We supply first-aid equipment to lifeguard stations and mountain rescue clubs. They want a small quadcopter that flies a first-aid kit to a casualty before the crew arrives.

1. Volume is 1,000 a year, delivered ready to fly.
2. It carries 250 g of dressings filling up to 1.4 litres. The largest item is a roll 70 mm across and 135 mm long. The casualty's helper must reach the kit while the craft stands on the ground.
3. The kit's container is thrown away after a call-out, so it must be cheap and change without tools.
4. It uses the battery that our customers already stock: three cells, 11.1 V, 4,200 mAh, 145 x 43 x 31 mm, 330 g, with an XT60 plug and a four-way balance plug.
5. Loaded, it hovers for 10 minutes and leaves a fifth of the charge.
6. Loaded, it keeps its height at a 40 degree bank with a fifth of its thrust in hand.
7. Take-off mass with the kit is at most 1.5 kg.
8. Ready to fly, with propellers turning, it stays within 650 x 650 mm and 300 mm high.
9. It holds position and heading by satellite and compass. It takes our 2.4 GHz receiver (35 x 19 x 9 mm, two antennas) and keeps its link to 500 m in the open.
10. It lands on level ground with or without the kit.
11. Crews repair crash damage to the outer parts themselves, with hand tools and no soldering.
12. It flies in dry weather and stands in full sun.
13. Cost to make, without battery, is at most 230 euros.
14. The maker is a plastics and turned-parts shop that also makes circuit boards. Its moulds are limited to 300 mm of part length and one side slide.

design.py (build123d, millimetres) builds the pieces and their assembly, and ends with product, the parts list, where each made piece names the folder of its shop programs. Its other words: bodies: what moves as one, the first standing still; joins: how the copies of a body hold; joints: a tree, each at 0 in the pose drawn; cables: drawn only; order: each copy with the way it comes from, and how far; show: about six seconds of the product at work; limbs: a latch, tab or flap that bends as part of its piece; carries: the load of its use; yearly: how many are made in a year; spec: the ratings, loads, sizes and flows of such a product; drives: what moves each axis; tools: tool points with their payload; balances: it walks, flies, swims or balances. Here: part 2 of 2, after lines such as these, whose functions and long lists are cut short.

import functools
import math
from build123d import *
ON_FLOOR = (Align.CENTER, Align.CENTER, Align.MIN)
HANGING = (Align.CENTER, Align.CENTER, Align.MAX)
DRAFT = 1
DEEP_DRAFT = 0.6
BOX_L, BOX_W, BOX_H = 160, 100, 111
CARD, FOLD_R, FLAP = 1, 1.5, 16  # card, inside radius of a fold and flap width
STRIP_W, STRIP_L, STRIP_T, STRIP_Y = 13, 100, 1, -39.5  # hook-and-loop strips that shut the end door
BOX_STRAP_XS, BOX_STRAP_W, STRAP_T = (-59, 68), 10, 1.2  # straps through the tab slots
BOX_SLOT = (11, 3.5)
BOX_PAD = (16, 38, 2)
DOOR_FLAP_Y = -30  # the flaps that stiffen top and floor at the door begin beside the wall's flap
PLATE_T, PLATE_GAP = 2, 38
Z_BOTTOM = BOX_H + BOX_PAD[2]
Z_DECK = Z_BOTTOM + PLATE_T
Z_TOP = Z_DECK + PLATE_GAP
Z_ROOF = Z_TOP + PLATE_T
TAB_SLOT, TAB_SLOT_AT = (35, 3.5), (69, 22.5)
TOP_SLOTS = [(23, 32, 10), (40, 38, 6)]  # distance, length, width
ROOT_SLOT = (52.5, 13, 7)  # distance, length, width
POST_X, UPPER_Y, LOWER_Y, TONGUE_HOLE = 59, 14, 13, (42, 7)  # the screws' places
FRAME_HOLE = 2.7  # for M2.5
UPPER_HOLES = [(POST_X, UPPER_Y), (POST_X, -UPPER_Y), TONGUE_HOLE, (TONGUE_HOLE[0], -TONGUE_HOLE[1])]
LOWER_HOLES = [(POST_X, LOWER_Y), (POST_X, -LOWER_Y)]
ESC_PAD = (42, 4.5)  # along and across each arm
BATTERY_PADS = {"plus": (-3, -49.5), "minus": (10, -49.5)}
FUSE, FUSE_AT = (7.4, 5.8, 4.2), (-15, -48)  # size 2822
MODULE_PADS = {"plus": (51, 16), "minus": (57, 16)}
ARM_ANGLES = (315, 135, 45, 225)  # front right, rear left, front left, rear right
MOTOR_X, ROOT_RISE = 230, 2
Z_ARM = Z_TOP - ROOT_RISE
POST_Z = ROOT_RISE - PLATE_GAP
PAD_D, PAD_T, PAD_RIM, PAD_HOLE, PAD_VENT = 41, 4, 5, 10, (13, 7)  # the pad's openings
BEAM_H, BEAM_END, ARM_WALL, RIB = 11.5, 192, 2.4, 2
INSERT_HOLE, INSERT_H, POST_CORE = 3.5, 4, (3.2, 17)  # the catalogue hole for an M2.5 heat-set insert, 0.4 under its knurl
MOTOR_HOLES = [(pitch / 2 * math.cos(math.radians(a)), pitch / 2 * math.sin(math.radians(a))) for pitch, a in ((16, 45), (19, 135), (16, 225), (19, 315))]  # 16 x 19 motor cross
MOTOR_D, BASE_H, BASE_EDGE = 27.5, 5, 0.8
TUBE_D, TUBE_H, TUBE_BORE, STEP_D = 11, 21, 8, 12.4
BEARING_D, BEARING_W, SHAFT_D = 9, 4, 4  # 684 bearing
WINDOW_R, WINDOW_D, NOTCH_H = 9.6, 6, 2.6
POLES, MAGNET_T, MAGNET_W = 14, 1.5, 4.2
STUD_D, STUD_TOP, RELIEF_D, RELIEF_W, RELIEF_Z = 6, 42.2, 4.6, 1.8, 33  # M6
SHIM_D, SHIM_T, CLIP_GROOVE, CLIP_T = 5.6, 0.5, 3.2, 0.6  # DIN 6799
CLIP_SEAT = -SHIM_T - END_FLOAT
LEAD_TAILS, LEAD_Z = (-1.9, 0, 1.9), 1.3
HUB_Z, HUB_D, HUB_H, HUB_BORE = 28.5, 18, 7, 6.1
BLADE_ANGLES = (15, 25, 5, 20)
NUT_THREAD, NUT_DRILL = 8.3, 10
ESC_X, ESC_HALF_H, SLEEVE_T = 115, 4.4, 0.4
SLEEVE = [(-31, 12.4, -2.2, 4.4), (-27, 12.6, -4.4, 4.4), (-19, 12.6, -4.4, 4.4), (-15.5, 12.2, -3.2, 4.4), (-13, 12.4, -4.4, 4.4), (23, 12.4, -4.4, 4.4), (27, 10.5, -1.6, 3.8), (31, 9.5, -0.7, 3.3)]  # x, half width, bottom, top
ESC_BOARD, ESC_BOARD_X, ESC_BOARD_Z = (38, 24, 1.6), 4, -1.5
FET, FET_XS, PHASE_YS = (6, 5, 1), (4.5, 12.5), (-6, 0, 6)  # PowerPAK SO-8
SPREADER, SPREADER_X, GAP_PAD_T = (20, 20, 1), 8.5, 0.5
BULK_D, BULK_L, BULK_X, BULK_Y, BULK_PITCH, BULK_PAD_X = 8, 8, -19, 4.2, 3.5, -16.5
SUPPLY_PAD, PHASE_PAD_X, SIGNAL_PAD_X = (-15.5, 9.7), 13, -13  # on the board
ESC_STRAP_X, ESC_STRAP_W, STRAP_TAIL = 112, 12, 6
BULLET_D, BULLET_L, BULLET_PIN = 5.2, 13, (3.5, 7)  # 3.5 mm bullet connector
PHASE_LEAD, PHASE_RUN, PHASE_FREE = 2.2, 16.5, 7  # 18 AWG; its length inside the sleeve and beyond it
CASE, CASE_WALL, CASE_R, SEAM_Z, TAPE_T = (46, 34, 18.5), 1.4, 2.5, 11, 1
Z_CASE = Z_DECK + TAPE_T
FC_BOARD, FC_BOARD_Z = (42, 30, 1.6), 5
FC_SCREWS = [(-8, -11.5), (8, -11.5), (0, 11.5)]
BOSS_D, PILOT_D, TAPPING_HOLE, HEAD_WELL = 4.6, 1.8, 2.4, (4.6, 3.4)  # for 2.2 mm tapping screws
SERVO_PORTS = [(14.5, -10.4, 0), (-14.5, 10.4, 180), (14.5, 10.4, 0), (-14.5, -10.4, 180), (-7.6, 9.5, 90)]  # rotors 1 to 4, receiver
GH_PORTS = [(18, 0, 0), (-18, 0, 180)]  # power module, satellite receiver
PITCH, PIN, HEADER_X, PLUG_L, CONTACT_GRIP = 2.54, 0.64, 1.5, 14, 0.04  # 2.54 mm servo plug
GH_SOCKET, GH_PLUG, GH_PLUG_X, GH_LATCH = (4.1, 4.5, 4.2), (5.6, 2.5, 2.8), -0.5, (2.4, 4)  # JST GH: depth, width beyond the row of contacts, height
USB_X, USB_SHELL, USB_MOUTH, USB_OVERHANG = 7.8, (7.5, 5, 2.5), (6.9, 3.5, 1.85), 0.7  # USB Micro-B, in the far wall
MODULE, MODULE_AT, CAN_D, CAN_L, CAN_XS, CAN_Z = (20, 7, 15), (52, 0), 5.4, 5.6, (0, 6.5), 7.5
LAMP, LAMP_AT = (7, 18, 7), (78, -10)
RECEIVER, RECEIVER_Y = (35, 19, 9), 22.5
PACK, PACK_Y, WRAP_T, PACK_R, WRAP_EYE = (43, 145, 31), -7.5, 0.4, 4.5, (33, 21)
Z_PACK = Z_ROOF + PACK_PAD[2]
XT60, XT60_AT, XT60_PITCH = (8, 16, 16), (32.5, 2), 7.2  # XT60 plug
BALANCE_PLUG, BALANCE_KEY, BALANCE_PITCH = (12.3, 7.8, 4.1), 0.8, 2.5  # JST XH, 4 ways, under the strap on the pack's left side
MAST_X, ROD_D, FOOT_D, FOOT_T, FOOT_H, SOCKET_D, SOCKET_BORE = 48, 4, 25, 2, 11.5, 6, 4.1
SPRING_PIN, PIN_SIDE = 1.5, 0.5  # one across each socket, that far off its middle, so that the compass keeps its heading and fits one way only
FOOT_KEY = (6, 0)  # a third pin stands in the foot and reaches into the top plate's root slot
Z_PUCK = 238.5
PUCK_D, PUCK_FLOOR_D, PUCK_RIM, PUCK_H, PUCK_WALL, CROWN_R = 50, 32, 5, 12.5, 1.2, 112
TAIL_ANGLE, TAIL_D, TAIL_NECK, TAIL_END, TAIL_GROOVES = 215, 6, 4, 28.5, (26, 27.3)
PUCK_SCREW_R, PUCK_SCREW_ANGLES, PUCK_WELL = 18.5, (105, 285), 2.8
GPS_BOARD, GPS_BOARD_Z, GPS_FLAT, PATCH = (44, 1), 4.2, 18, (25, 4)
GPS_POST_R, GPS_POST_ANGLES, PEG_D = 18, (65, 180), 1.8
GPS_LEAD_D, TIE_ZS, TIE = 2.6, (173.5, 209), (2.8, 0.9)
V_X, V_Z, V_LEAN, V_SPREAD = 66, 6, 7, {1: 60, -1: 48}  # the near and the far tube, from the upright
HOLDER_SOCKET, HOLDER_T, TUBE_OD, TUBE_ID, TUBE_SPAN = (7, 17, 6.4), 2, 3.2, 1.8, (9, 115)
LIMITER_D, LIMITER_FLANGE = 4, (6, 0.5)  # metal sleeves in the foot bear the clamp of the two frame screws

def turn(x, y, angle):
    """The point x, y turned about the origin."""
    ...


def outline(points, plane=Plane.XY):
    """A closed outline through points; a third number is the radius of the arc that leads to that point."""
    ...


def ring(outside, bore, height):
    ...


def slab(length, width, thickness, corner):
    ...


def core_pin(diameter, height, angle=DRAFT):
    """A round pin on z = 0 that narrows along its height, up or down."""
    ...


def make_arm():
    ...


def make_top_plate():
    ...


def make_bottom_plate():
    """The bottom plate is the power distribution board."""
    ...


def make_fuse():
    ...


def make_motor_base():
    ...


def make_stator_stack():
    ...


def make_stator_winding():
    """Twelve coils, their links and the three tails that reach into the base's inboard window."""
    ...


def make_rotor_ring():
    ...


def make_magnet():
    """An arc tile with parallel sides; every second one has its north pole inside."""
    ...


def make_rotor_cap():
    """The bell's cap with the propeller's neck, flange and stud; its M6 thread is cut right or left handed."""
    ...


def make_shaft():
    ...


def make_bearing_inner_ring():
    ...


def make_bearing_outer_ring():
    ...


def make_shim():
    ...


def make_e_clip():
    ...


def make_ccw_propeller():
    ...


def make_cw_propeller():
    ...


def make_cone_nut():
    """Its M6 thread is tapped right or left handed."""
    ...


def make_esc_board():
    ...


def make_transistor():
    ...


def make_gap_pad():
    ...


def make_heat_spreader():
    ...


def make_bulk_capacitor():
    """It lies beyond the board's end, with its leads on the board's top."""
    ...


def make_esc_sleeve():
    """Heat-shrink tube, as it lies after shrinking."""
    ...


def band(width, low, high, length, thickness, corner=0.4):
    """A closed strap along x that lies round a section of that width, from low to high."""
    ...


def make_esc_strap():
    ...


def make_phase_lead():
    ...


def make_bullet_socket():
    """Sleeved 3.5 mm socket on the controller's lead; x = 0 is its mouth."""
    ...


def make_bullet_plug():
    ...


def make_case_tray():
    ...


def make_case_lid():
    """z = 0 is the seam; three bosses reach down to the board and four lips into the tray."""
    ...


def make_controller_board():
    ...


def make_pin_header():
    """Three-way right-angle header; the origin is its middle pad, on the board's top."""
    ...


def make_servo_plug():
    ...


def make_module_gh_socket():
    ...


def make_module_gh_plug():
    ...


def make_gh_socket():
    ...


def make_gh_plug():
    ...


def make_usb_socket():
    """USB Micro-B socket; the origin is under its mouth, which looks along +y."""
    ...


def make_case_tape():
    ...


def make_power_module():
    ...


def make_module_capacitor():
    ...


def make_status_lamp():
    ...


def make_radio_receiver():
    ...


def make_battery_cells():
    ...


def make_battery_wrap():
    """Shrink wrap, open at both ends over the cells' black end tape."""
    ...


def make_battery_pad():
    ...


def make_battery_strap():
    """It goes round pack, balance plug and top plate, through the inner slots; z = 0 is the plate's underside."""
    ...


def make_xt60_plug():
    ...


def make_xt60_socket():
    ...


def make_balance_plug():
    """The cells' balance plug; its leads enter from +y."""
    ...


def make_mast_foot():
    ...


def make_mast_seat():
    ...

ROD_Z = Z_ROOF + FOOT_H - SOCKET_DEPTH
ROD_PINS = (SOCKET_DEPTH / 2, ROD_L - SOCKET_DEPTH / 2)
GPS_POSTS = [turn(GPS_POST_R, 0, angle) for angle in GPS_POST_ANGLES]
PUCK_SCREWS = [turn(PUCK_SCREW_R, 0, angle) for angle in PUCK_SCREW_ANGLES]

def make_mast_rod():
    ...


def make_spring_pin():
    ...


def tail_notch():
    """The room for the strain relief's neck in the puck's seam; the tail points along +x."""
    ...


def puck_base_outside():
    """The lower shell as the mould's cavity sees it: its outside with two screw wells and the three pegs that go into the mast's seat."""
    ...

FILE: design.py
def make_puck_base():
    r, w = PUCK_D / 2, PUCK_WALL
    with BuildPart() as room:
        revolve(outline([(0, w), (PUCK_FLOOR_D / 2 - 0.1, w), (r - w - 0.1, PUCK_RIM - 1.4, -29), (r - w, PUCK_RIM), (0, PUCK_RIM)], Plane.XZ), Axis.Z)
        with Locations(*PUCK_SCREWS):
            add(core_pin(HEAD_WELL[0] + 2 * w, GPS_BOARD_Z), mode=Mode.SUBTRACT)
    with BuildPart() as base:
        add(puck_base_outside())
        add(room.part, mode=Mode.SUBTRACT)
        with BuildSketch(Plane.XY.offset(w - 0.2)):
            with Locations(*GPS_POSTS):
                Circle(PEG_D - 0.3)
        extrude(amount=GPS_BOARD_Z - w + 0.2, taper=DRAFT)
        with Locations(*[(x, y, GPS_BOARD_Z) for x, y in GPS_POSTS]):
            Cylinder(PEG_D / 2, GPS_BOARD[1] + 1.5, align=ON_FLOOR)
        with Locations(*PUCK_SCREWS):
            Cylinder(TAPPING_HOLE / 2, GPS_BOARD_Z, align=ON_FLOOR, mode=Mode.SUBTRACT)
        add(tail_notch(), mode=Mode.SUBTRACT)
    return base.part


def dome_profile(inset):
    r, top, crown = PUCK_D / 2 - inset, PUCK_H - inset, CROWN_R - inset
    shoulder = r - 4.4 + inset * 0.8
    return [(0, PUCK_RIM), (r, PUCK_RIM), (r - 0.1, PUCK_RIM + 1.5), (shoulder, top - crown + math.sqrt(crown ** 2 - shoulder ** 2), inset - 5), (0, top, -crown)]


def puck_dome_outside():
    with BuildPart() as outside:
        revolve(outline(dome_profile(0), Plane.XZ), Axis.Z)
    return outside.part


def make_puck_dome():
    """Two sleeves take the base's pegs and two bosses the screws; all four hold the board down."""
    seat = GPS_BOARD_Z + GPS_BOARD[1]
    with BuildPart() as room:
        revolve(outline(dome_profile(PUCK_WALL), Plane.XZ), Axis.Z)
        with BuildSketch(Plane.XY.offset(PUCK_H)):
            with Locations(*GPS_POSTS):
                Circle(PEG_D + 0.2)
            with Locations(*PUCK_SCREWS):
                Circle(BOSS_D / 2 + 0.1)
        extrude(amount=seat - PUCK_H, taper=DRAFT, mode=Mode.SUBTRACT)
    with BuildPart() as dome:
        add(puck_dome_outside())
        add(room.part, mode=Mode.SUBTRACT)
        with BuildSketch(Plane.XY.offset(seat)):
            with Locations(*GPS_POSTS):
                Circle(PEG_D / 2 + 0.08)
            with Locations(*PUCK_SCREWS):
                Circle(PILOT_D / 2)
        extrude(amount=4.65, taper=DEEP_DRAFT, mode=Mode.SUBTRACT)
        add(tail_notch(), mode=Mode.SUBTRACT)
    return dome.part


def make_gps_board():
    with BuildPart() as board:
        with BuildSketch():
            Circle(GPS_BOARD[0] / 2)
            with Locations((GPS_FLAT, 0)):
                Rectangle(PUCK_D, PUCK_D, align=(Align.MIN, Align.CENTER), mode=Mode.SUBTRACT)
        extrude(amount=GPS_BOARD[1])
        with Locations(*GPS_POSTS):
            Hole(PEG_D / 2 + 0.1)
        with Locations(*PUCK_SCREWS):
            Hole(TAPPING_HOLE / 2)
    return board.part


def make_patch_antenna():
    return slab(PATCH[0], PATCH[0], PATCH[1], 2.5)


def make_strain_relief():
    r, bore, wall = PUCK_D / 2, GPS_LEAD_D / 2, PUCK_D / 2 - PUCK_WALL
    with BuildPart() as relief:
        revolve(outline([(wall - 1.6, bore), (wall - 1.6, TAIL_NECK / 2), (r, TAIL_NECK / 2), (r, TAIL_D / 2), (TAIL_END, TAIL_D / 2 - 0.6), (TAIL_END, bore)]), Axis.X)
        with Locations(*[(wall - 0.9, y, 0.2) for y in (-TAIL_NECK / 2 - 0.3, TAIL_NECK / 2 + 0.3)]):  # the lugs behind the wall
            Box(1.2, 1.4, 1.6)
        with Locations(*[Pos(x, 0, 0) * Rot(0, 90, 0) for x in TAIL_GROOVES]):
            add(ring(TAIL_D + 1, TAIL_NECK, 0.5), mode=Mode.SUBTRACT)
    return relief.part


def make_mast_tie():
    """Cable tie round the rod and the lead beside it."""
    lead, t = -(ROD_D + GPS_LEAD_D) / 2 - 0.1, TIE[1]
    with BuildPart() as tie:
        for grow, mode in ((t, Mode.ADD), (0, Mode.SUBTRACT)):
            with BuildSketch():
                with Locations((lead / 2 + 0.25, 0)):
                    SlotCenterToCenter(-lead - 0.5, ROD_D + 2 * grow)
            extrude(amount=TIE[0] / 2, both=True, mode=mode)
        with Locations((lead - 3.4, -1, 0)):
            add(slab(3.6, 4.4, 4.4, 0.8).moved(Pos(0, 0, -2.2)))
    return tie.part


# ---------------------------------------------------------------- antennas


def antenna_axis(side):
    """Where an antenna tube lies, with z along it from the point of the V."""
    return Pos(V_X, 0, V_Z) * Rot(0, V_LEAN, 0) * Rot(-side * V_SPREAD[side], 0, 0)


def make_antenna_holder():
    start, end, diameter = HOLDER_SOCKET
    with BuildPart() as holder:
        with BuildSketch():
            with Locations((POST_X + 4.5, 0)):
                RectangleRounded(16, 2 * UPPER_Y + 7, 3.4)
            with Locations((POST_X - 5, 0)):
                SlotOverall(21, ROOT_SLOT[2] + 1, mode=Mode.SUBTRACT)
        extrude(amount=HOLDER_T)
        for side in (1, -1):
            low, high = ((antenna_axis(side) * Pos(0, 0, s)).position for s in (start + 1, end - 1))
            with BuildSketch(Plane(origin=(V_X, 0, V_Z), x_dir=(0, 1, 0), z_dir=Rot(0, V_LEAN, 0).x_axis.direction)):
                Polygon(*[(side * y, z) for y, z in ((abs(low.Y), -V_Z + 0.8), (abs(high.Y), -V_Z + 0.8), (abs(high.Y), (end - 1) * math.cos(math.radians(V_SPREAD[side]))),
                                                     (abs(low.Y), (start + 1) * math.cos(math.radians(V_SPREAD[side]))))][::side], align=None)
            extrude(amount=1.5, both=True)
            with Locations(antenna_axis(side) * Pos(0, 0, start)):
                Cylinder(diameter / 2, end - start, align=ON_FLOOR)
        for side in (1, -1):
            with Locations(antenna_axis(side)):
                Cylinder(TUBE_ID / 2 + 0.2, end, align=ON_FLOOR, mode=Mode.SUBTRACT)
                with Locations((0, 0, TUBE_SPAN[0])):
                    Cylinder(TUBE_OD / 2 + 0.1, end, align=ON_FLOOR, mode=Mode.SUBTRACT)
        with Locations(*[(x, y, HOLDER_T) for x, y in UPPER_HOLES[:2]]):
            Hole(LIMITER_D / 2 + 0.1, HOLDER_T)
    return holder.part


def make_limiter():
    """Flanged sleeve: it stands on the top plate, and its flange keeps the holder's foot down."""
    with BuildPart() as sleeve:
        add(ring(LIMITER_D, FRAME_HOLE, HOLDER_T))
        with Locations((0, 0, HOLDER_T)):
            add(ring(LIMITER_FLANGE[0], FRAME_HOLE, LIMITER_FLANGE[1]))
    return sleeve.part


def make_antenna_tube():
    return ring(TUBE_OD, TUBE_ID, TUBE_SPAN[1] - TUBE_SPAN[0])


# ---------------------------------------------------------------- box

FOLD = FOLD_R + CARD
DOOR_GAP = CARD + 2 * STRIP_T
LAP = FOLD + 0.5  # how far a flap that lies inside stays from the corners


def folded(points, plane):
    """A strip of card whose outside follows points, turning left at each fold."""
    way = [(Vector(*b) - Vector(*a)).normalized() for a, b in zip(points, points[1:])]
    left = [Vector(-w.Y, w.X) * CARD for w in way]
    inside = [Vector(*p) + shift for p, shift in zip(points, [left[0], *(a + b for a, b in zip(left, left[1:])), left[-1]])]
    with BuildSketch(plane) as strip:
        with BuildLine():
            FilletPolyline(*points, radius=FOLD)
            FilletPolyline(*inside, radius=FOLD_R)
            Line(points[0], inside[0])
            Line(points[-1], inside[-1])
        make_face()
    return strip.sketch


def make_box():
    """One blank of card: front, right, back and the door in a row; top and bottom fold from the front, are glued by their flaps, and are stiffened by a flap at the door."""
    x, y, inner = BOX_L / 2, BOX_W / 2, BOX_W / 2 - CARD
    lid_left, lid_right = -x + DOOR_GAP + FOLD, x - CARD - FOLD
    with BuildPart() as box:
        walls = [(-x + DOOR_GAP, -y + FLAP + FOLD), (-x + DOOR_GAP, -y), (x, -y), (x, y), (-x, y), (-x, -y + 1)]
        extrude(folded(walls, Plane.XY.offset(FOLD)), amount=BOX_H - 2 * FOLD, dir=(0, 0, 1))
        lids = [(inner, BOX_H - FLAP), (inner, BOX_H), (-y, BOX_H), (-y, 0), (inner, 0), (inner, FLAP)]
        extrude(folded(lids, Plane.YZ.offset(lid_left)), amount=lid_right - lid_left, dir=(1, 0, 0))
        for flap in ([(lid_left, 0), (x - CARD, 0), (x - CARD, FLAP)], [(x - CARD, BOX_H - FLAP), (x - CARD, BOX_H), (lid_left, BOX_H)]):
            extrude(folded(flap, Plane.XZ.offset(y - LAP)), amount=BOX_W - 2 * LAP - CARD, dir=(0, 1, 0))
        for flap in ([(-x + DOOR_GAP, FLAP), (-x + DOOR_GAP, 0), (lid_right, 0)], [(lid_right, BOX_H), (-x + DOOR_GAP, BOX_H), (-x + DOOR_GAP, BOX_H - FLAP)]):
            extrude(folded(flap, Plane.XZ.offset(-DOOR_FLAP_Y)), amount=y - LAP - CARD - DOOR_FLAP_Y, dir=(0, 1, 0))
        with Locations(*[(strap, 0, BOX_H) for strap in BOX_STRAP_XS]):
            with GridLocations(0, 2 * TAB_SLOT_AT[1], 1, 2):
                Box(*BOX_SLOT, CARD, align=HANGING, mode=Mode.SUBTRACT)
    return box.part


def make_door_strip():
    return slab(STRIP_L, STRIP_W, STRIP_T, 2)


def make_box_pad():
    return slab(*BOX_PAD, 3)


def make_box_strap():
    return band(2 * TAB_SLOT_AT[1] - TAB_SLOT[1], BOX_H - CARD, Z_DECK, BOX_STRAP_W, STRAP_T, 0.1)


# ---------------------------------------------------------------- screws


def screw(d, length, head_d, head_h, key, button=False):
    """A socket screw, with its head's underside at z = 0."""
    r, h, c = d / 2, head_d / 2, 0.3
    crown = [(h, 0.2), (key * 0.62, head_h, -head_d * 0.6)] if button else [(h, head_h - c), (h - c, head_h)]
    with BuildPart() as piece:
        revolve(outline([(0, -length), (r - c, -length), (r, c - length), (r, 0), (h, 0), *crown, (0, head_h)], Plane.XZ), Axis.Z)
        with BuildSketch(Plane.XY.offset(head_h)):
            RegularPolygon(key / 2, 6, major_radius=False)
        extrude(amount=-0.55 * head_h, mode=Mode.SUBTRACT)
    return piece.part


def make_frame_screw():
    return screw(2.5, 6, 4.7, 1.4, 1.5, button=True)


def make_long_frame_screw():
    return screw(2.5, 8, 4.5, 2.5, 2)


def make_motor_screw():
    return screw(3, 8, 5.5, 3, 2.5)


def tapping_screw(length):
    with BuildPart() as piece:
        revolve(outline([(0, -length), (0.2, -length), (1.1, 1.8 - length), (1.1, 0), (2.1, 0), (2.1, 1), (1.4, 1.8), (0, 1.8)], Plane.XZ), Axis.Z)
        with Locations((0, 0, 1.8)):
            for angle in (0, 90):
                Box(2.2, 0.5, 1, rotation=(0, 0, angle), align=HANGING, mode=Mode.SUBTRACT)
    return piece.part


def make_case_screw():
    return tapping_screw(9.5)


def make_puck_screw():
    return tapping_screw(6.5)


def make_insert():
    """The insert's body as it sits; its knurl, 3.9 across, is melted into the wall of the hole"""
    with BuildPart() as insert:
        with Locations((0, 0, -INSERT_H)):
            add(ring(INSERT_HOLE, 2.5, INSERT_H))
    return insert.part


# ---------------------------------------------------------------- places

FLIP = Rot(180, 0, 0)
ARMS = [Rot(0, 0, angle) * Pos(0, 0, Z_ARM) for angle in ARM_ANGLES]
MOTORS = [arm * Pos(MOTOR_X, 0, 0) for arm in ARMS]
ROTORS = [Pos(motor.position) * Rot(0, 0, angle) for motor, angle in zip(MOTORS, BLADE_ANGLES)]
ESCS = [arm * Pos(ESC_X, 0, -BEAM_H - ESC_HALF_H) for arm in ARMS]
ESC_BOARDS = [esc * Pos(ESC_BOARD_X, 0, ESC_BOARD_Z) for esc in ESCS]
PHASE_STARTS = [board * Pos(PHASE_PAD_X - 2, y, ESC_BOARD[2] + PHASE_LEAD / 2) for board in ESC_BOARDS for y in PHASE_YS]
BULLETS = [start * Pos(PHASE_RUN + PHASE_FREE + BULLET_L, 0, 0) for start in PHASE_STARTS]
UPPER_INSERTS = [arm * Pos(x, y, ROOT_RISE) for arm in ARMS for x, y in UPPER_HOLES]
LOWER_INSERTS = [arm * Pos(x, y, POST_Z) * FLIP for arm in ARMS for x, y in LOWER_HOLES]
SHARED = {2: FOOT_T, 3: FOOT_T, 4: HOLDER_T + LIMITER_FLANGE[1], 5: HOLDER_T + LIMITER_FLANGE[1]}  # the upper screws that also hold the mast's foot and the antenna holder, and what lies under each head
Z_PORTS = Z_CASE + FC_BOARD_Z + FC_BOARD[2]
SERVO_AT = [Pos(x, y, Z_PORTS) * Rot(0, 0, angle) for x, y, angle in SERVO_PORTS]
GH_AT = [Pos(x, y, Z_PORTS) * Rot(0, 0, angle) for x, y, angle in GH_PORTS]
MAST = Pos(*turn(MAST_X, 0, ARM_ANGLES[0]), 0)
MAST_PINNED = MAST * Rot(0, 0, ARM_ANGLES[0])
MAST_PINS = [MAST_PINNED * Pos(PIN_SIDE, 0, ROD_Z + z) for z in ROD_PINS] + [MAST_PINNED * Pos(*FOOT_KEY, Z_ROOF + FOOT_T - SOCKET_D / 2) * Rot(90, 0, 0)]
PUCK = MAST * Pos(0, 0, Z_PUCK) * Rot(0, 0, TAIL_ANGLE)
HOLDER = Rot(0, 0, ARM_ANGLES[1]) * Pos(0, 0, Z_ROOF)
BALANCE = Pos(-PACK[0] / 2, 0, Z_PACK + PACK[2] / 2) * Rot(0, -90, 0)

if __name__ == "__main__":
    arm, insert, frame_screw, long_screw, motor_screw = make_arm(), make_insert(), make_frame_screw(), make_long_frame_screw(), make_motor_screw()
    base, stack, winding, can, magnet, cap, shaft = make_motor_base(), make_stator_stack(), make_stator_winding(), make_rotor_ring(), make_magnet(), make_rotor_cap(), make_shaft()
    inner, outer, shim, clip, nut = make_bearing_inner_ring(), make_bearing_outer_ring(), make_shim(), make_e_clip(), make_cone_nut()
    ccw, cw = make_ccw_propeller(), make_cw_propeller()
    esc_board, fet, gap_pad, spreader, bulk, sleeve = make_esc_board(), make_transistor(), make_gap_pad(), make_heat_spreader(), make_bulk_capacitor(), make_esc_sleeve()
    esc_strap, phase, socket, plug = make_esc_strap(), make_phase_lead(), make_bullet_socket(), make_bullet_plug()
    header, servo_plug, case_screw = make_pin_header(), make_servo_plug(), make_case_screw()
    module_can, tie, tube, strip, box_pad, box_strap = make_module_capacitor(), make_mast_tie(), make_antenna_tube(), make_door_strip(), make_box_pad(), make_box_strap()
    spring_pin, puck_screw, limiter = make_spring_pin(), make_puck_screw(), make_limiter()
    assembly = Compound(children=[
        Pos(0, 0, Z_BOTTOM) * make_bottom_plate(),  # Bottom plate-1
        Pos(*FUSE_AT, Z_DECK) * make_fuse(),  # Fuse-1
        Pos(0, 0, Z_TOP) * make_top_plate(),  # Top plate-1
        *[place * arm for place in ARMS],  # Arm
        *[place * insert for place in UPPER_INSERTS + LOWER_INSERTS],  # Insert
        *[place * Pos(0, 0, PLATE_T) * frame_screw for place in LOWER_INSERTS + [p for k, p in enumerate(UPPER_INSERTS) if k not in SHARED]],  # Frame screw
        *[UPPER_INSERTS[k] * Pos(0, 0, PLATE_T + under) * long_screw for k, under in SHARED.items()],  # Long frame screw
        *[place * base for place in MOTORS],  # Motor base
        *[place * stack for place in MOTORS],  # Stator stack
        *[place * winding for place in MOTORS],  # Stator winding
        *[place * Pos(0, 0, z) * outer for place in MOTORS for z in (0, TUBE_H - BEARING_W)],  # Bearing outer ring
        *[place * Pos(0, 0, z) * inner for place in ROTORS for z in (0, TUBE_H - BEARING_W)],  # Bearing inner ring
        *[place * Pos(x, y, -PAD_T) * FLIP * motor_screw for place in MOTORS for x, y in MOTOR_HOLES],  # Motor screw
        *[place * cap for place in ROTORS[:2]],  # Rotor cap RH
        *[place * cap for place in ROTORS[2:]],  # Rotor cap LH
        *[place * can for place in ROTORS],  # Rotor ring
        *[place * Rot(0, 0, 360 * k / POLES) * magnet for place in ROTORS for k in range(0, POLES, 2)],  # North magnet
        *[place * Rot(0, 0, 360 * k / POLES) * magnet for place in ROTORS for k in range(1, POLES, 2)],  # South magnet
        *[place * shaft for place in ROTORS],  # Motor shaft
        *[place * Pos(0, 0, -SHIM_T) * shim for place in ROTORS],  # Shim washer
        *[place * Pos(0, 0, CLIP_SEAT - CLIP_T) * clip for place in ROTORS],  # E-clip
        *[place * Pos(0, 0, HUB_Z) * ccw for place in ROTORS[:2]],  # Propeller CCW
        *[place * Pos(0, 0, HUB_Z) * cw for place in ROTORS[2:]],  # Propeller CW
        *[place * Pos(0, 0, HUB_Z + HUB_H) * nut for place in ROTORS[:2]],  # Cone nut RH
        *[place * Pos(0, 0, HUB_Z + HUB_H) * nut for place in ROTORS[2:]],  # Cone nut LH
        *[place * esc_board for place in ESC_BOARDS],  # ESC board
        *[place * Pos(x, y, -FET[2]) * fet for place in ESC_BOARDS for x in FET_XS[:1] for y in PHASE_YS],  # High-side transistor
        *[place * Pos(x, y, -FET[2]) * fet for place in ESC_BOARDS for x in FET_XS[1:] for y in PHASE_YS],  # Low-side transistor
        *[place * Pos(SPREADER_X, 0, -FET[2] - GAP_PAD_T) * gap_pad for place in ESC_BOARDS],  # Thermal pad
        *[place * Pos(SPREADER_X, 0, -FET[2] - GAP_PAD_T - SPREADER[2]) * spreader for place in ESC_BOARDS],  # Heat spreader
        *[place * Pos(0, y, 0) * bulk for place in ESCS for y in (-BULK_Y, BULK_Y)],  # Bulk capacitor
        *[place * sleeve for place in ESCS],  # ESC sleeve
        *[place * Pos(ESC_STRAP_X, 0, 0) * esc_strap for place in ARMS],  # ESC strap
        *[place * phase for place in PHASE_STARTS],  # Phase lead
        *[place * socket for place in BULLETS],  # Bullet socket
        *[place * plug for place in BULLETS],  # Bullet plug
        Pos(0, 0, Z_DECK) * make_case_tape(),  # Controller tape-1
        Pos(0, 0, Z_CASE) * make_case_tray(),  # Controller tray-1
        Pos(0, 0, Z_CASE + FC_BOARD_Z) * make_controller_board(),  # Controller board-1
        Pos(0, 0, Z_CASE + SEAM_Z) * make_case_lid(),  # Controller lid-1
        *[Pos(x, y, Z_CASE + HEAD_WELL[1]) * FLIP * case_screw for x, y in FC_SCREWS],  # Case screw
        *[place * header for place in SERVO_AT],  # Pin header
        *[place * servo_plug for place in SERVO_AT],  # Servo plug
        GH_AT[0] * make_module_gh_socket(),  # Module GH socket-1
        GH_AT[0] * make_module_gh_plug(),  # Module GH plug-1
        GH_AT[1] * make_gh_socket(),  # GH socket-1
        GH_AT[1] * make_gh_plug(),  # GH plug-1
        Pos(USB_X, FC_BOARD[1] / 2 + USB_OVERHANG, Z_PORTS) * make_usb_socket(),  # USB socket-1
        Pos(*MODULE_AT, Z_DECK) * make_power_module(),  # Power module-1
        *[Pos(MODULE_AT[0] + x, -MODULE[1] / 2, Z_DECK + CAN_Z) * Rot(90, 0, 0) * module_can for x in CAN_XS],  # Module capacitor
        Pos(*LAMP_AT, Z_DECK) * make_status_lamp(),  # Status lamp-1
        Pos(0, RECEIVER_Y, Z_TOP - RECEIVER[2]) * make_radio_receiver(),  # Radio receiver-1
        Pos(0, 0, Z_ROOF) * make_battery_pad(),  # Battery pad-1
        Pos(0, PACK_Y, Z_PACK) * make_battery_cells(),  # Battery cells-1
        Pos(0, PACK_Y, Z_PACK) * make_battery_wrap(),  # Battery wrap-1
        Pos(0, 0, Z_TOP) * make_battery_strap(),  # Battery strap-1
        Pos(*XT60_AT, Z_ROOF) * make_xt60_plug(),  # XT60 plug-1
        Pos(*XT60_AT, Z_ROOF) * make_xt60_socket(),  # XT60 socket-1
        BALANCE * make_balance_plug(),  # Balance plug-1
        MAST_PINNED * Pos(0, 0, Z_ROOF) * make_mast_foot(),  # Mast foot-1
        MAST_PINNED * Pos(0, 0, ROD_Z) * make_mast_rod(),  # Mast rod-1
        MAST_PINNED * Pos(0, 0, Z_PUCK) * FLIP * make_mast_seat(),  # Mast seat-1
        *[place * spring_pin for place in MAST_PINS],  # Spring pin
        *[MAST * Pos(0, 0, z) * tie for z in TIE_ZS],  # Mast tie
        PUCK * make_puck_base(),  # Puck base-1
        PUCK * Pos(0, 0, GPS_BOARD_Z) * make_gps_board(),  # GPS board-1
        PUCK * Pos(0, 0, GPS_BOARD_Z + GPS_BOARD[1]) * make_patch_antenna(),  # Patch antenna-1
        PUCK * Pos(0, 0, PUCK_RIM) * make_strain_relief(),  # Strain relief-1
        PUCK * make_puck_dome(),  # Puck dome-1
        *[PUCK * Pos(x, y, PUCK_WELL) * FLIP * puck_screw for x, y in PUCK_SCREWS],  # Puck screw
        HOLDER * make_antenna_holder(),  # Antenna holder-1
        *[HOLDER * Pos(x, y, 0) * limiter for x, y in UPPER_HOLES[:2]],  # Compression limiter
        *[HOLDER * antenna_axis(side) * Pos(0, 0, TUBE_SPAN[0]) * tube for side in (1, -1)],  # Antenna tube
        Pos(0, 0, 0) * make_box(),  # Box-1
        Pos(-BOX_L / 2 + CARD + STRIP_T, STRIP_Y, BOX_H / 2) * Rot(0, 90, 0) * strip,  # Hook strip-1
        Pos(-BOX_L / 2 + CARD, STRIP_Y, BOX_H / 2) * Rot(0, 90, 0) * strip,  # Loop strip-1
        *[Pos(x, 0, BOX_H) * box_pad for x in BOX_STRAP_XS],  # Box pad
        *[Pos(x, 0, 0) * box_strap for x in BOX_STRAP_XS],  # Box strap
    ])

# ---------------------------------------------------------------- leads

WORLD, ALONG, BACK, UP, DOWN = Pos(0, 0, 0), (1, 0, 0), (-1, 0, 0), (0, 0, 1), (0, 0, -1)
RED, BLACK, BLUE = "#e0402f rubber", "black rubber", "#3f7fb5 rubber"
BATTERY_LEAD, SUPPLY_LEAD, MOTOR_LEAD, SIGNAL_LEAD = 3.6, 2.6, 1.8, 1.6  # 12, 16 and 20 AWG and a twisted three-wire lead


def heading(place, way):
    return [round(v, 4) for v in ((place * Pos(*way)).position - place.position).normalized()]


def lead(d, finish, *stations):
    """A lead through stations, each a place, a point in it and the way there."""
    return {"d": d, "finish": finish, "through": [["frame", [round(v, 2) for v in (place * Pos(*point)).position], heading(place, way)] for place, point, way in stations]}

def rotor_leads(k):
    arm, esc, board, copper = ARMS[k], ESCS[k], ESC_BOARDS[k], ESC_BOARD[2]
    mouth, leads = SLEEVE[0][0], []
    lying = ESC_BOARD_Z + copper + SUPPLY_LEAD / 2
    for side, finish in ((1, RED), (-1, BLACK)):
        y, deck = side * SUPPLY_PAD[1], POST_Z + SUPPLY_LEAD / 2
        between = (arm, (70, side * 6.3, -22.5), (-0.7, -side * 0.2, -0.68))
        leads.append(lead(SUPPLY_LEAD, finish, (board, (SUPPLY_PAD[0], y, copper + SUPPLY_LEAD / 2), BACK), (esc, (mouth, y, lying), BACK), between,
                          (arm, (ESC_PAD[0] + 7, side * ESC_PAD[1], deck), BACK), (arm, (ESC_PAD[0], side * ESC_PAD[1], deck), BACK)))
    port, out, level = SERVO_AT[k], HEADER_X + PITCH + PLUG_L, PITCH / 2
    side = 1 if ARM_ANGLES[k] in (45, 225) else -1
    leads.append(lead(SIGNAL_LEAD, "white plastic", (board, (SIGNAL_PAD_X, 0, copper + SIGNAL_LEAD / 2), BACK), (esc, (BULK_X, 0, 2.9), BACK), (esc, (mouth, 0, 2.9), BACK),
                      (arm, (62, 0, -20.5), (-1, 0, -0.5)), (port, (out + 6, side * 18, level), (0, -side, 0)),
                      (port, (out + 6, side * 6, level), (0, -side, 0)), (port, (out, 0, level), BACK)))
    for bullet, bay_y, tail_y in zip(BULLETS[3 * k:], (-3.2, 3.1, 5.4), LEAD_TAILS):
        leads.append(lead(MOTOR_LEAD, BLACK, (bullet, (BULLET_L, 0, 0), ALONG), (arm, (195.5, bay_y, -6.5), (0.56, -bay_y / 30, 0.82)), (arm, (206, (bay_y + tail_y) / 2, 1.7), (1, (tail_y - bay_y) / 14, 0.1)),
                          (arm, (MOTOR_X - MOTOR_D / 2 - 1, tail_y, LEAD_Z), ALONG), (arm, (MOTOR_X - WINDOW_R - 0.5, tail_y, LEAD_Z), ALONG)))
    return leads


def centre_leads():
    plug, pack_end = Pos(*XT60_AT, Z_ROOF + XT60[2] / 2), PACK_Y + PACK[1] / 2
    near, far, level = (0, -1, 0), (0, 1, 0), GH_SOCKET[2] / 2
    leads = [
        lead(BATTERY_LEAD, RED, (plug, (0, -XT60[1], -XT60_PITCH / 2), near), (WORLD, (25.5, -36, 164.5), (-0.1, -1, 0.1)), (WORLD, (22.8, -58, 156.5), (-0.3, -0.55, -0.78)),
             (WORLD, (6, -58, 135), (-0.55, 0.25, -0.8)), (WORLD, (*BATTERY_PADS["plus"], Z_DECK), (-0.2, 0.2, -1))),
        lead(BATTERY_LEAD, BLACK, (plug, (0, -XT60[1], XT60_PITCH / 2), near), (WORLD, (24, -36, 168.5), (-0.1, -1, 0)), (WORLD, (23.6, -61.5, 159.5), (-0.15, -0.6, -0.78)),
             (WORLD, (14.5, -63, 141), (-0.45, 0.35, -0.82)), (WORLD, (*BATTERY_PADS["minus"], Z_DECK), (0.05, 0.35, -1)))]
    for z, finish in ((-XT60_PITCH / 2, RED), (XT60_PITCH / 2, BLACK)):
        middle = Z_PACK + PACK[2] / 2 + z
        leads.append(lead(BATTERY_LEAD, finish, (WORLD, (6, pack_end - WRAP_T, middle), far), (WORLD, (19, pack_end + 13, middle - 3), (1, 0, -0.2)), (WORLD, (XT60_AT[0], pack_end, middle - 7), (0, -1, -0.15)),
                          (plug, (0, XT60[1] - 4, z), near)))
    level_with = Z_PACK + PACK[2] / 2
    leads.append(lead(2.4, BLACK, (WORLD, (-6, pack_end - WRAP_T, level_with), far), (WORLD, (-15, pack_end + 9, level_with), BACK), (WORLD, (-24, pack_end - 1, level_with), near),
                      (BALANCE, (0, BALANCE_PLUG[1] / 2, BALANCE_PLUG[2] / 2), near)))
    for (x, y), finish in zip(MODULE_PADS.values(), (RED, BLACK)):
        leads.append(lead(SIGNAL_LEAD, finish, (WORLD, (x, y, Z_DECK + SIGNAL_LEAD / 2), near), (WORLD, (x, MODULE[1] / 2, Z_DECK + 3), near)))
    plug_end, module = GH_PLUG_X + GH_PLUG[0], Pos(*MODULE_AT, Z_DECK)
    leads += [
        lead(2.4, BLACK, (WORLD, (MODULE_AT[0] - MODULE[0] / 2, 0, Z_PORTS + level), BACK), (GH_AT[0], (plug_end, 0, level), BACK)),
        lead(SIGNAL_LEAD, BLACK, (module, (MODULE[0] / 2, 0, 6), ALONG), (WORLD, (LAMP_AT[0] - LAMP[0] / 2, -3.5, Z_DECK + 4), ALONG)),
        lead(SIGNAL_LEAD, BLACK, (WORLD, (SERVO_PORTS[4][0], RECEIVER_Y + RECEIVER[1] / 2, Z_TOP - 5), far), (WORLD, (SERVO_PORTS[4][0], 41, 136), DOWN), (SERVO_AT[4], (HEADER_X + PITCH + PLUG_L, 0, PITCH / 2), BACK))]
    beside = -(ROD_D + GPS_LEAD_D) / 2 - 0.05
    leads.append(lead(GPS_LEAD_D, BLACK, (PUCK, (GPS_FLAT, 0, PUCK_RIM), ALONG), (PUCK, (TAIL_END, 0, PUCK_RIM), ALONG), (MAST, (-25.5, -29, 240), (0.7, -0.75, -0.55)), (MAST, (-10.5, -26, 232), (0.55, 0.75, -0.45)),
                      (MAST, (beside, 0, TIE_ZS[1] + 3), DOWN), (MAST, (beside, 0, TIE_ZS[0] - 1.5), DOWN), (WORLD, (34, -27.5, 165), (0.8, 0.8, -0.35)), (WORLD, (TOP_SLOTS[1][0], -15, Z_TOP + 1), (0.05, 0.35, -0.95)),
                      (WORLD, (28, -3, 141), (-1, 0.2, -0.1)), (WORLD, (-27, 0, 142), BACK), (WORLD, (-36, 0, 133.3), DOWN), (GH_AT[1], (plug_end + 4, 0, level), BACK), (GH_AT[1], (plug_end, 0, level), BACK)))
    for side, tip in ((1, [((0, 0, 129), UP), ((0, -3.5, 140), (0, -0.55, 0.8))]), (-1, [((0, 0, 140), UP)])):
        tube = HOLDER * antenna_axis(side)
        leads.append(lead(0.9, "#c9c4bd plastic", (WORLD, (-RECEIVER[0] / 2, RECEIVER_Y + 2 - 2 * side, Z_TOP - 7.5), BACK), (HOLDER, (44, side * 1.5, -9.8), ALONG), (HOLDER, (53, side * 1.5, -2), (0.3, 0, 1)),
                          (HOLDER, (61.5, side * 0.8, 5.2), (1, 0, 0.35)), (tube, (0, 0, HOLDER_SOCKET[0]), UP), (tube, (0, 0, TUBE_SPAN[1]), UP), *[(tube, *station) for station in tip]))
    return leads


# ---------------------------------------------------------------- joins and order of assembly


def copies(name, k, each=1):
    """The copies of a piece that belong to rotor k, counted from 0."""
    return [f"{name}-{k * each + n + 1}" for n in range(each)]


def handed(name, k):
    hands = ("CCW", "CW") if name == "Propeller" else ("RH", "LH")
    return f"{name} {hands[k // 2]}-{k % 2 + 1}"


def put(what, way=None, travel=30):
    what = [what] if isinstance(what, str) else what
    return {"put": what, "from": list(way), "travel": travel} if way else {"put": what}


def wrap(*what, how="tied"):
    return {"put": list(what), "in_place": how}


def phase_leads(k):
    return copies("Phase lead", k, 3)


def magnets(k):
    return copies("North magnet", k, POLES // 2) + copies("South magnet", k, POLES // 2)


def rotor_body(k):
    return [handed(name, k) for name in ("Rotor cap", "Propeller", "Cone nut")] + [
        copy for name, each in (("Rotor ring", 1), ("Motor shaft", 1), ("Shim washer", 1), ("E-clip", 1), ("Bearing inner ring", 2)) for copy in copies(name, k, each)] + magnets(k)


def rotor_joins(k):
    n = k + 1
    fets = copies("High-side transistor", k, 3) + copies("Low-side transistor", k, 3)
    return [
        *[[insert, f"Arm-{n}", "press"] for insert in copies("Insert", k, 4) + copies("Insert", 8 + k, 2)],  # pressed in hot: the melt fills their knurls
        *[[race, f"Motor base-{n}", "press"] for race in copies("Bearing outer ring", k, 2)],
        [f"Stator stack-{n}", f"Motor base-{n}", "glue"],
        [f"Rotor ring-{n}", handed("Rotor cap", k), "glue"],
        [f"Motor shaft-{n}", handed("Rotor cap", k), "press"],
        *[[race, f"Motor shaft-{n}", "press"] for race in copies("Bearing inner ring", k, 2)],  # a push fit, so that the bell draws off once the clip is out
        [f"E-clip-{n}", f"Motor shaft-{n}", "snap"],
        *[[magnet, f"Rotor ring-{n}", "glue"] for magnet in magnets(k)],  # the finished bell is balanced with dabs of putty
        *[[part, f"ESC board-{n}", "solder"] for part in fets + copies("Bulk capacitor", k, 2) + phase_leads(k)],
        *[[socket, wire, "solder"] for socket, wire in zip(copies("Bullet socket", k, 3), phase_leads(k))],
        *[[f"Thermal pad-{n}", fet, "glue"] for fet in fets],
        [f"Heat spreader-{n}", f"Thermal pad-{n}", "glue"],
        *[[plug, socket, "press"] for plug, socket in zip(copies("Bullet plug", k, 3), copies("Bullet socket", k, 3))],  # sprung contacts that part by hand
        [f"ESC strap-{n}", f"Arm-{n}", "tie"]]


def rotor_steps(k):
    """One motor, its arm and its speed controller, each built aside."""
    n, (lower, upper) = k + 1, zip(copies("Bearing outer ring", k, 2), copies("Bearing inner ring", k, 2))
    return [
        {"group": f"bell {n}", "steps": [put(handed("Rotor cap", k)), put(f"Rotor ring-{n}", DOWN), put(magnets(k), DOWN)]},
        {"group": f"spindle {n}", "steps": [put(f"Motor shaft-{n}"), put(list(upper), DOWN)]},  # the upper bearing is pushed up to the collar by its inner ring
        # No press force passes the balls: a stepped sleeve drives the spindle by collar and outer ring at once, while a hollow anvil backs the base and the lower inner ring.
        # The ram then holds the bell by its stud, clear of the stator, and presses it on while the shaft's end stands on the anvil.
        {"group": f"motor {n}", "steps": [put(f"Motor base-{n}"), put(list(lower), DOWN), put(f"@spindle {n}", UP), put([f"Stator stack-{n}", f"Stator winding-{n}"], UP), put(f"@bell {n}", UP, 40),
                                          put(f"Shim washer-{n}", DOWN), put(f"E-clip-{n}", heading(ROTORS[k], BACK), 20)]},
        {"group": f"arm {n}", "steps": [put(f"Arm-{n}"), put(copies("Insert", k, 4), UP), put(copies("Insert", 8 + k, 2), DOWN), put(f"@motor {n}", UP), put(copies("Motor screw", k, 4), DOWN)]},
        {"group": f"controller {n}", "steps": [put(f"ESC board-{n}"), put(copies("High-side transistor", k, 3) + copies("Low-side transistor", k, 3), heading(ESCS[k], DOWN)),
                                               put(copies("Bulk capacitor", k, 2) + phase_leads(k), heading(ESCS[k], UP)), put(f"Thermal pad-{n}", heading(ESCS[k], DOWN)), put(f"Heat spreader-{n}", heading(ESCS[k], DOWN)),
                                               put(copies("Bullet socket", k, 3), heading(BULLETS[3 * k], ALONG)), wrap(f"ESC sleeve-{n}", how="threaded")]}]  # slid on wide, then shrunk


def fitting_steps(k):
    n = k + 1
    return [put(f"@arm {n}", UP, 50), put(copies("Frame screw", k, 2), DOWN), put(f"@controller {n}", DOWN),  # its supply leads drop through plated holes and are soldered from the plate's open underside
            # the plugs come soldered to the motor's leads
            {"put": copies("Bullet plug", k, 3), "path": [[8 * v for v in heading(BULLETS[3 * k], ALONG)], [0, 0, -40]]}, wrap(f"ESC strap-{n}")]


def made(folder, material, finish, **more):
    return {"folder": folder, "material": material, "finish": finish, **more}


def bought(name, material, finish, grams, **more):
    return {"bought": name, "material": material, "finish": finish, "grams": grams, **more}


def thread(male, d, pitch, start, end, at=(0, 0)):
    return {"male": male, "d": d, "pitch": pitch, "from": [*at, start], "to": [*at, end]}


ALUMINIUM, ROD_ALLOY, RED_ANODISED = "aluminium 6061-T6", "aluminium 7075-T6", "#e23540 anodised aluminium"
STATOR = "wound stator 2212, 12 teeth, 920 rpm/V, 11.1 V 120 W"
STUD_THREAD, NUT_THREADS = [thread(True, STUD_D, 1, STUD_TOP, RELIEF_Z + RELIEF_W)], [thread(False, STUD_D, 1, 0, NUT_THREAD)]
ROTOR_NAMES = ("front right rotor", "rear left rotor", "front left rotor", "rear right rotor")
SPINS = (1, 1, -1, -1)

product = {
    "name": "Quadcopter with first-aid box",
    "yearly": 1000,
    "pieces": {
        "Bottom plate": made("bottom_plate", "FR4", "black plastic"),
        "Fuse": bought("surface-mount fuse 2822, 60 A 32 V", "ceramic", "black plastic", 0.5),
        "Top plate": made("top_plate", "FR4", "black plastic"),
        "Arm": made("arm", "PA6-GF30", "#2b2a29 plastic"),
        "Insert": {"bought": "INSERT M2.5x4"},
        # frame and motor screws go in with thread lock
        "Frame screw": {"bought": "ISO7380 M2.5x6", "finish": "blackened steel"},
        "Long frame screw": {"bought": "ISO4762 M2.5x8", "finish": "zinc steel"},
        "Motor screw": {"bought": "ISO4762 M3x8", "finish": "blackened steel"},
        "Motor base": made("motor_base", ALUMINIUM, RED_ANODISED),
        "Stator stack": bought(STATOR, "electrical steel M270-35A", "#5d6b4a paint", 16),
        "Stator winding": bought(STATOR, "copper", "copper", 8),
        "Bearing outer ring": {"bought": "BEARING 684"},
        "Bearing inner ring": {"bought": "BEARING 684"},
        "Rotor cap RH": made("rotor_cap_rh", ALUMINIUM, RED_ANODISED, threads=STUD_THREAD),
        "Rotor cap LH": made("rotor_cap_lh", ALUMINIUM, RED_ANODISED, threads=STUD_THREAD),
        "Rotor ring": made("rotor_ring", "mild steel S235", "black paint"),
        "North magnet": bought("arc magnet N45SH 12 x 4.2 x 1.5, nickel plated, north inside", "neodymium", "nickel", 0.57),
        "South magnet": bought("arc magnet N45SH 12 x 4.2 x 1.5, nickel plated, south inside", "neodymium", "nickel", 0.57),
        "Motor shaft": made("motor_shaft", "stainless steel 420", "stainless steel"),
        "Shim washer": bought("shim washer 4 x 5.6 x 0.5", "brass C260", "brass", 0.05),
        "E-clip": {"bought": "DIN6799 3.2"},
        "Propeller CCW": made("propeller_ccw", "PA6-GF30", "#26282b plastic"),
        "Propeller CW": made("propeller_cw", "PA6-GF30", "#26282b plastic"),
        "Cone nut RH": made("cone_nut_rh", ALUMINIUM, "aluminium", threads=NUT_THREADS),
        "Cone nut LH": made("cone_nut_lh", ALUMINIUM, "#1c1c1e anodised aluminium", threads=NUT_THREADS),
        "ESC board": made("esc_board", "FR4", "#b02028 plastic"),
        "High-side transistor": bought("P-channel MOSFET Si7141DP 20 V 60 A", "epoxy", "black plastic", 0.1),
        "Low-side transistor": bought("N-channel MOSFET Si7336ADP 30 V 30 A", "epoxy", "black plastic", 0.1),
        "Thermal pad": bought("self-adhesive thermal pad 20 x 20 x 0.5", "acrylic", "#8fa3b5 plastic", 0.3),
        "Heat spreader": made("heat_spreader", "aluminium 5052-H32", "aluminium"),
        "Bulk capacitor": bought("polymer capacitor 270 uF 16 V, 8 x 8", "aluminium", "black plastic", 0.8),
        "ESC sleeve": bought("heat-shrink sleeve 20 mm, shrunk", "polyolefin", "#ee5445 plastic", 1.5, flexible=True),
        "ESC strap": bought("hook-and-loop strap 12 mm", "fabric", "black fabric", 0.8),
        "Phase lead": bought("silicone wire 18 AWG, 24 mm", "copper", BLUE, 0.3),
        "Bullet socket": bought("bullet connector pair 3.5 mm 40 A, sleeved", "brass C360", "black rubber", 0.7),
        "Bullet plug": bought("bullet connector pair 3.5 mm 40 A, sleeved", "brass C360", "black rubber", 0.7),
        "Controller tape": made("controller_tape", "foam", "dark grey foam"),
        "Controller tray": made("controller_tray", "ABS", "#d9d5c8 plastic"),
        "Controller lid": made("controller_lid", "ABS", "#d9d5c8 plastic"),
        "Controller board": made("controller_board", "FR4", "green plastic"),
        "Case screw": {"bought": "TAPPING 2.2x9.5"},
        "Pin header": bought("pin header 1 x 3, 2.54 mm, right angle", "PBT-GF30", "black plastic", 0.2),
        "Servo plug": bought("servo plug, 3 ways, keyed", "PA6", "black plastic", 0.4),
        "Module GH socket": bought("JST GH socket, 5 ways, side entry", "PA6", "#eee8d8 plastic", 0.2),
        "Module GH plug": bought("JST GH plug, 5 ways", "PBT-GF30", "#eee8d8 plastic", 0.1),
        "GH socket": bought("JST GH socket, 6 ways, side entry", "PA6", "#eee8d8 plastic", 0.2),
        "GH plug": bought("JST GH plug, 6 ways", "PBT-GF30", "#eee8d8 plastic", 0.1),
        "USB socket": bought("USB Micro-B socket, side entry", "stainless steel 304", "nickel", 0.2),
        "Power module": bought("power module 7 to 18 V in, 5.3 V 3 A out, with voltage sensor", "FR4", "black plastic", 7),
        "Module capacitor": bought("power module 7 to 18 V in, 5.3 V 3 A out, with voltage sensor", "aluminium", "aluminium", 0.3),
        "Status lamp": bought("status lamp module, LED 5 V 0.3 W", "PC", "#efe9da plastic", 2),
        "Radio receiver": bought("radio receiver 2.4 GHz, 6 channels, 5 V 0.3 W, two antennas", "ABS", "black plastic", 9),
        "Battery pad": made("battery_pad", "foam", "black foam"),
        "Battery cells": bought("lithium polymer battery 3S 11.1 V 4200 mAh 30C", "pouch cells", "#25262b plastic", 320),
        "Battery wrap": bought("lithium polymer battery 3S 11.1 V 4200 mAh 30C", "PVC", "#ff8f35 plastic", 10),
        "Battery strap": bought("hook-and-loop strap 20 mm", "fabric", "black fabric", 3),
        "XT60 plug": bought("XT60 connector pair 60 A", "PA6", "#f6c332 plastic", 3.4),
        "XT60 socket": bought("XT60 connector pair 60 A", "PA6", "#f6c332 plastic", 3.4),
        "Balance plug": bought("JST XH plug, 4 ways", "PA6", "white plastic", 0.3),
        "Mast foot": made("mast_foot", ALUMINIUM, "aluminium"),
        "Mast rod": made("mast_rod", ROD_ALLOY, "#6b625c anodised aluminium"),
        "Mast seat": made("mast_seat", ALUMINIUM, "aluminium"),
        "Spring pin": bought("slotted spring pin ISO 8752, 1.5 x 6", "stainless spring steel 301", "stainless steel", 0.05),
        "Mast tie": bought("cable tie 2.8 mm", "PA6", "#efe8da plastic", 0.15),
        "Puck base": made("puck_base", "ASA", "#f4efe2 plastic"),
        "Puck dome": made("puck_dome", "ASA", "#f4efe2 plastic"),
        "Puck screw": {"bought": "TAPPING 2.2x6.5", "finish": "stainless steel"},  # A4, which leaves the compass alone
        "GPS board": made("gps_board", "FR4", "green plastic"),
        "Patch antenna": bought("ceramic patch antenna 25 x 25 x 4, 1575 MHz", "ceramic", "#d8c9a8 plastic", 9),
        "Strain relief": bought("strain relief grommet for a 2.6 mm lead", "TPE", "#b9b6b8 rubber", 0.1),
        "Antenna holder": made("antenna_holder", "PA12", "#17b36b plastic"),
        "Compression limiter": bought("flanged compression limiter for M2.5, 4 x 2", "brass C360", "brass", 0.2),
        "Antenna tube": bought("antenna tube 3.2 x 1.8", "PA6", "#1fc47c plastic", 0.6),
        "Box": made("box", "card", "#f7f2ee card"),
        "Hook strip": bought("self-adhesive hook tape 13 x 100", "fabric", "white fabric", 0.7),
        "Loop strip": bought("self-adhesive loop tape 13 x 100", "fabric", "white fabric", 0.7),
        "Box pad": made("box_pad", "foam", "black foam"),
        "Box strap": bought("hook-and-loop strap 10 mm", "fabric", "black fabric", 0.8),
    },
    "bodies": {"frame": ["Bottom plate-1"], **{name: rotor_body(k) for k, name in enumerate(ROTOR_NAMES)}},
    "joins": [
        *[join for k in range(4) for join in rotor_joins(k)],
        *[[f"ESC strap-{n}", f"ESC sleeve-{n}", "tie"] for n in (1, 2, 3, 4)],
        ["Fuse-1", "Bottom plate-1", "solder"],
        ["Controller tape-1", "Bottom plate-1", "glue"], ["Controller tray-1", "Controller tape-1", "glue"],
        *[join for n in range(1, 6) for join in ([f"Pin header-{n}", "Controller board-1", "solder"], [f"Servo plug-{n}", f"Pin header-{n}", "press"])],  # sprung contacts
        *[join for pair in ("Module GH", "GH") for join in ([f"{pair} socket-1", "Controller board-1", "solder"], [f"{pair} plug-1", f"{pair} socket-1", "press"])],  # the plug latches
        ["USB socket-1", "Controller board-1", "solder"],
        ["Power module-1", "Bottom plate-1", "glue"], ["Status lamp-1", "Bottom plate-1", "glue"], ["Radio receiver-1", "Top plate-1", "glue"], ["XT60 plug-1", "Top plate-1", "glue"],  # double-sided tape
        ["Battery pad-1", "Top plate-1", "glue"], ["Battery strap-1", "Top plate-1", "tie"], ["Battery strap-1", "Battery wrap-1", "tie"], ["Battery strap-1", "Balance plug-1", "tie"],
        ["Mast rod-1", "Mast foot-1", "glue"], ["Mast seat-1", "Mast rod-1", "glue"], ["Puck base-1", "Mast seat-1", "glue"],
        *[[f"Spring pin-{n}", "Mast rod-1", "press"] for n in (1, 2)], ["Spring pin-3", "Mast foot-1", "press"],
        *[[f"Compression limiter-{n}", "Antenna holder-1", "glue"] for n in (1, 2)],
        ["Patch antenna-1", "GPS board-1", "solder"],  # its feed pin is soldered and its face is stuck down
        *[[f"Mast tie-{n}", "Mast rod-1", "tie"] for n in (1, 2)],
        *[[f"Antenna tube-{n}", "Antenna holder-1", "glue"] for n in (1, 2)],
        *[join for n in (1, 2) for join in ([f"Box pad-{n}", "Bottom plate-1", "glue"], [f"Box strap-{n}", "Bottom plate-1", "tie"], [f"Box strap-{n}", "Box-1", "tie"])],
        ["Hook strip-1", "Box-1", "glue"], ["Loop strip-1", "Box-1", "glue"],
    ],
    "joints": [{"name": name, "type": "hinge", "on": "frame", "moves": name, "at": list(MOTORS[k].position), "axis": UP} for k, name in enumerate(ROTOR_NAMES)],
    "drives": [{"joint": name, "by": [f"Stator stack-{k + 1}", f"Rotor ring-{k + 1}"], "rated": 0.11, "peak": 0.15, "speed": 42000, "brake": False} for k, name in enumerate(ROTOR_NAMES)],
    # the door swings on a scored crease, which yields and doesn't spring back, and hook-and-loop strips keep it shut
    "limbs": [{"name": "door", "of": "Box-1", "box": [[-BOX_L / 2 - 1, -BOX_W / 2, 0], [-BOX_L / 2 + CARD + STRIP_T, BOX_W / 2 - FOLD, BOX_H]], "at": [-BOX_L / 2 + CARD / 2, BOX_W / 2 - FOLD, BOX_H / 2],
               "axis": DOWN, "range": [0, 100], "with": ["Loop strip-1"]}],
    "tools": [{"on": "Box-1", "at": [0, 0, CARD], "payload_kg": 0.25}],
    "balances": True,
    # Rails
    # 11.1 V, 42 A (58 A peak): battery, XT60, two 12 AWG leads, 60 A fuse, bottom plate. Pulling the XT60 is the stop; the radio disarms.
    # At touchdown the flight controller stops the motors and locks them until the XT60 has been parted and joined again.
    # The pack has no protection chip: the fuse takes a short circuit, and the charger watches each cell through the balance plug.
    # Low battery is the flight controller's matter alone: it reads the pack through the power module, flashes the lamp at 10.8 V and lands after 5 s under 10.2 V. No speed controller has a voltage cut-out.
    # 11.1 V, 10.5 A (14.5 A peak) to each speed controller by two 16 AWG leads; it drives its motor by three leads and bullet joints, and senses the rotor on them.
    # A speed controller switches a blocked motor off after 50 ms without a zero crossing, and eases its power when the thermistor over its transistors reads 110 C.
    # 5.3 V, 3 A: power module, fed from the bottom plate; five-wire lead to the flight controller, which draws 0.14 A through a 1 A contact, three-wire lead to the status lamp.
    # 5.3 V from the flight controller: receiver (three-wire lead, two antennas in plain plastic tubes), satellite receiver and compass (six-wire lead).
    # 5 V, 0.3 A on the bench: the flight controller's USB socket, for settings, firmware and logs, feeds the same rail through a diode; a TVS array guards its data lines.
    # 3.3 V, 0.2 A, made on the boards: processor, gyro, barometer, log memory. One three-wire lead takes the throttle to each speed controller.
    "cables": [*[cable for k in range(4) for cable in rotor_leads(k)], *centre_leads()],
    "order": [
        *[step for k in range(4) for step in rotor_steps(k)],
        {"group": "flight controller", "steps": [
            put("Controller board-1"), put([f"Pin header-{n}" for n in range(1, 6)] + ["Module GH socket-1", "GH socket-1", "USB socket-1"], UP), put("Controller tray-1", DOWN), put("Controller lid-1", UP),
            put(copies("Case screw", 0, len(FC_SCREWS)), DOWN), put("Controller tape-1", DOWN)]},
        {"group": "satellite board", "steps": [put("GPS board-1"), put("Patch antenna-1", UP)]},
        {"group": "puck", "steps": [put("Puck base-1"), put("@satellite board", UP), put("Strain relief-1", UP), put("Puck dome-1", UP), put(copies("Puck screw", 0, 2), DOWN)]},
        {"group": "holder", "steps": [put("Antenna holder-1"), put(copies("Compression limiter", 0, 2), UP)]},
        {"group": "foot", "steps": [put("Mast foot-1"), put("Spring pin-3", DOWN)]},
        {"group": "top", "steps": [put("Top plate-1"), put("Radio receiver-1", DOWN), put("Battery pad-1", UP)]},
        put("Bottom plate-1"), put("Fuse-1", UP), put("@flight controller", UP), put(["Power module-1", "Module capacitor-1", "Module capacitor-2"], UP), put("Status lamp-1", UP),
        *[put(f"Servo plug-{n + 1}", heading(place, ALONG), 8) for n, place in enumerate(SERVO_AT)],
        put("Module GH plug-1", ALONG, 6),
        *[step for k in range(4) for step in fitting_steps(k)],
        put("@top", UP), put([f"Frame screw-{n}" for n in range(9, 21)], UP), put("@foot", UP), put("@holder", UP), put(copies("Long frame screw", 0, 4), UP),
        put("Mast rod-1", UP), put("Mast seat-1", UP), put(copies("Spring pin", 0, 2), heading(MAST_PINNED, (0, 1, 0)), 10), put("@puck", UP),
        # the puck's plug goes down through the top plate's front slot and over the controller, and is latched from the open rear of the bay
        {"put": ["GH plug-1"], "path": [[-10, 0, 0], [0, 0, 15], [TOP_SLOTS[1][0] - GH_PORTS[1][0] + GH_PLUG_X + GH_PLUG[0] / 2 + 10, 0, 0], [0, 0, 40]]}, wrap("Mast tie-1", "Mast tie-2"),
        *[put(f"Antenna tube-{n}", heading(HOLDER * antenna_axis(side), UP)) for n, side in ((1, 1), (2, -1))],
        {"group": "box", "steps": [put("Box-1"), put("Hook strip-1", (0, -1, 0)), put("Loop strip-1", (0, -1, 0))]},
        put(["Box pad-1", "Box pad-2"], DOWN), put("@box", DOWN), wrap("Box strap-1", "Box strap-2"),
        put(["Battery cells-1", "Battery wrap-1"], (0, -1, 0), 160), put("Balance plug-1", UP), wrap("Battery strap-1"), put("XT60 plug-1", UP), {"put": ["XT60 socket-1"], "path": [[0, 8, 0], [0, 0, 40]]},
        put([handed("Propeller", k) for k in range(4)], UP), put([handed("Cone nut", k) for k in range(4)], UP),
    ],
    "show": [{"move": {"door": 100}, "seconds": 0.8}, {"move": {"door": 0}, "seconds": 0.8},
             *[{"move": {name: spin * turns * 360 for name, spin in zip(ROTOR_NAMES, SPINS)}, "seconds": seconds, "steady": True} for turns, seconds in ((1, 1.2), (4, 1.2), (12, 2.2))]],
    "carries": [{"on": ["Box-1"], "newtons": 2.5}],
    "spec": {"grams": 1100, "volts": 11.1, "watts": 470, "size": [None, None, Z_PUCK + PUCK_H],
             "loads": [{"on": handed("Propeller", k), "newtons": 6.7, "way": UP, "at": list((MOTORS[k] * Pos(0, 0, HUB_Z)).position)} for k in range(4)]},  # full thrust
}
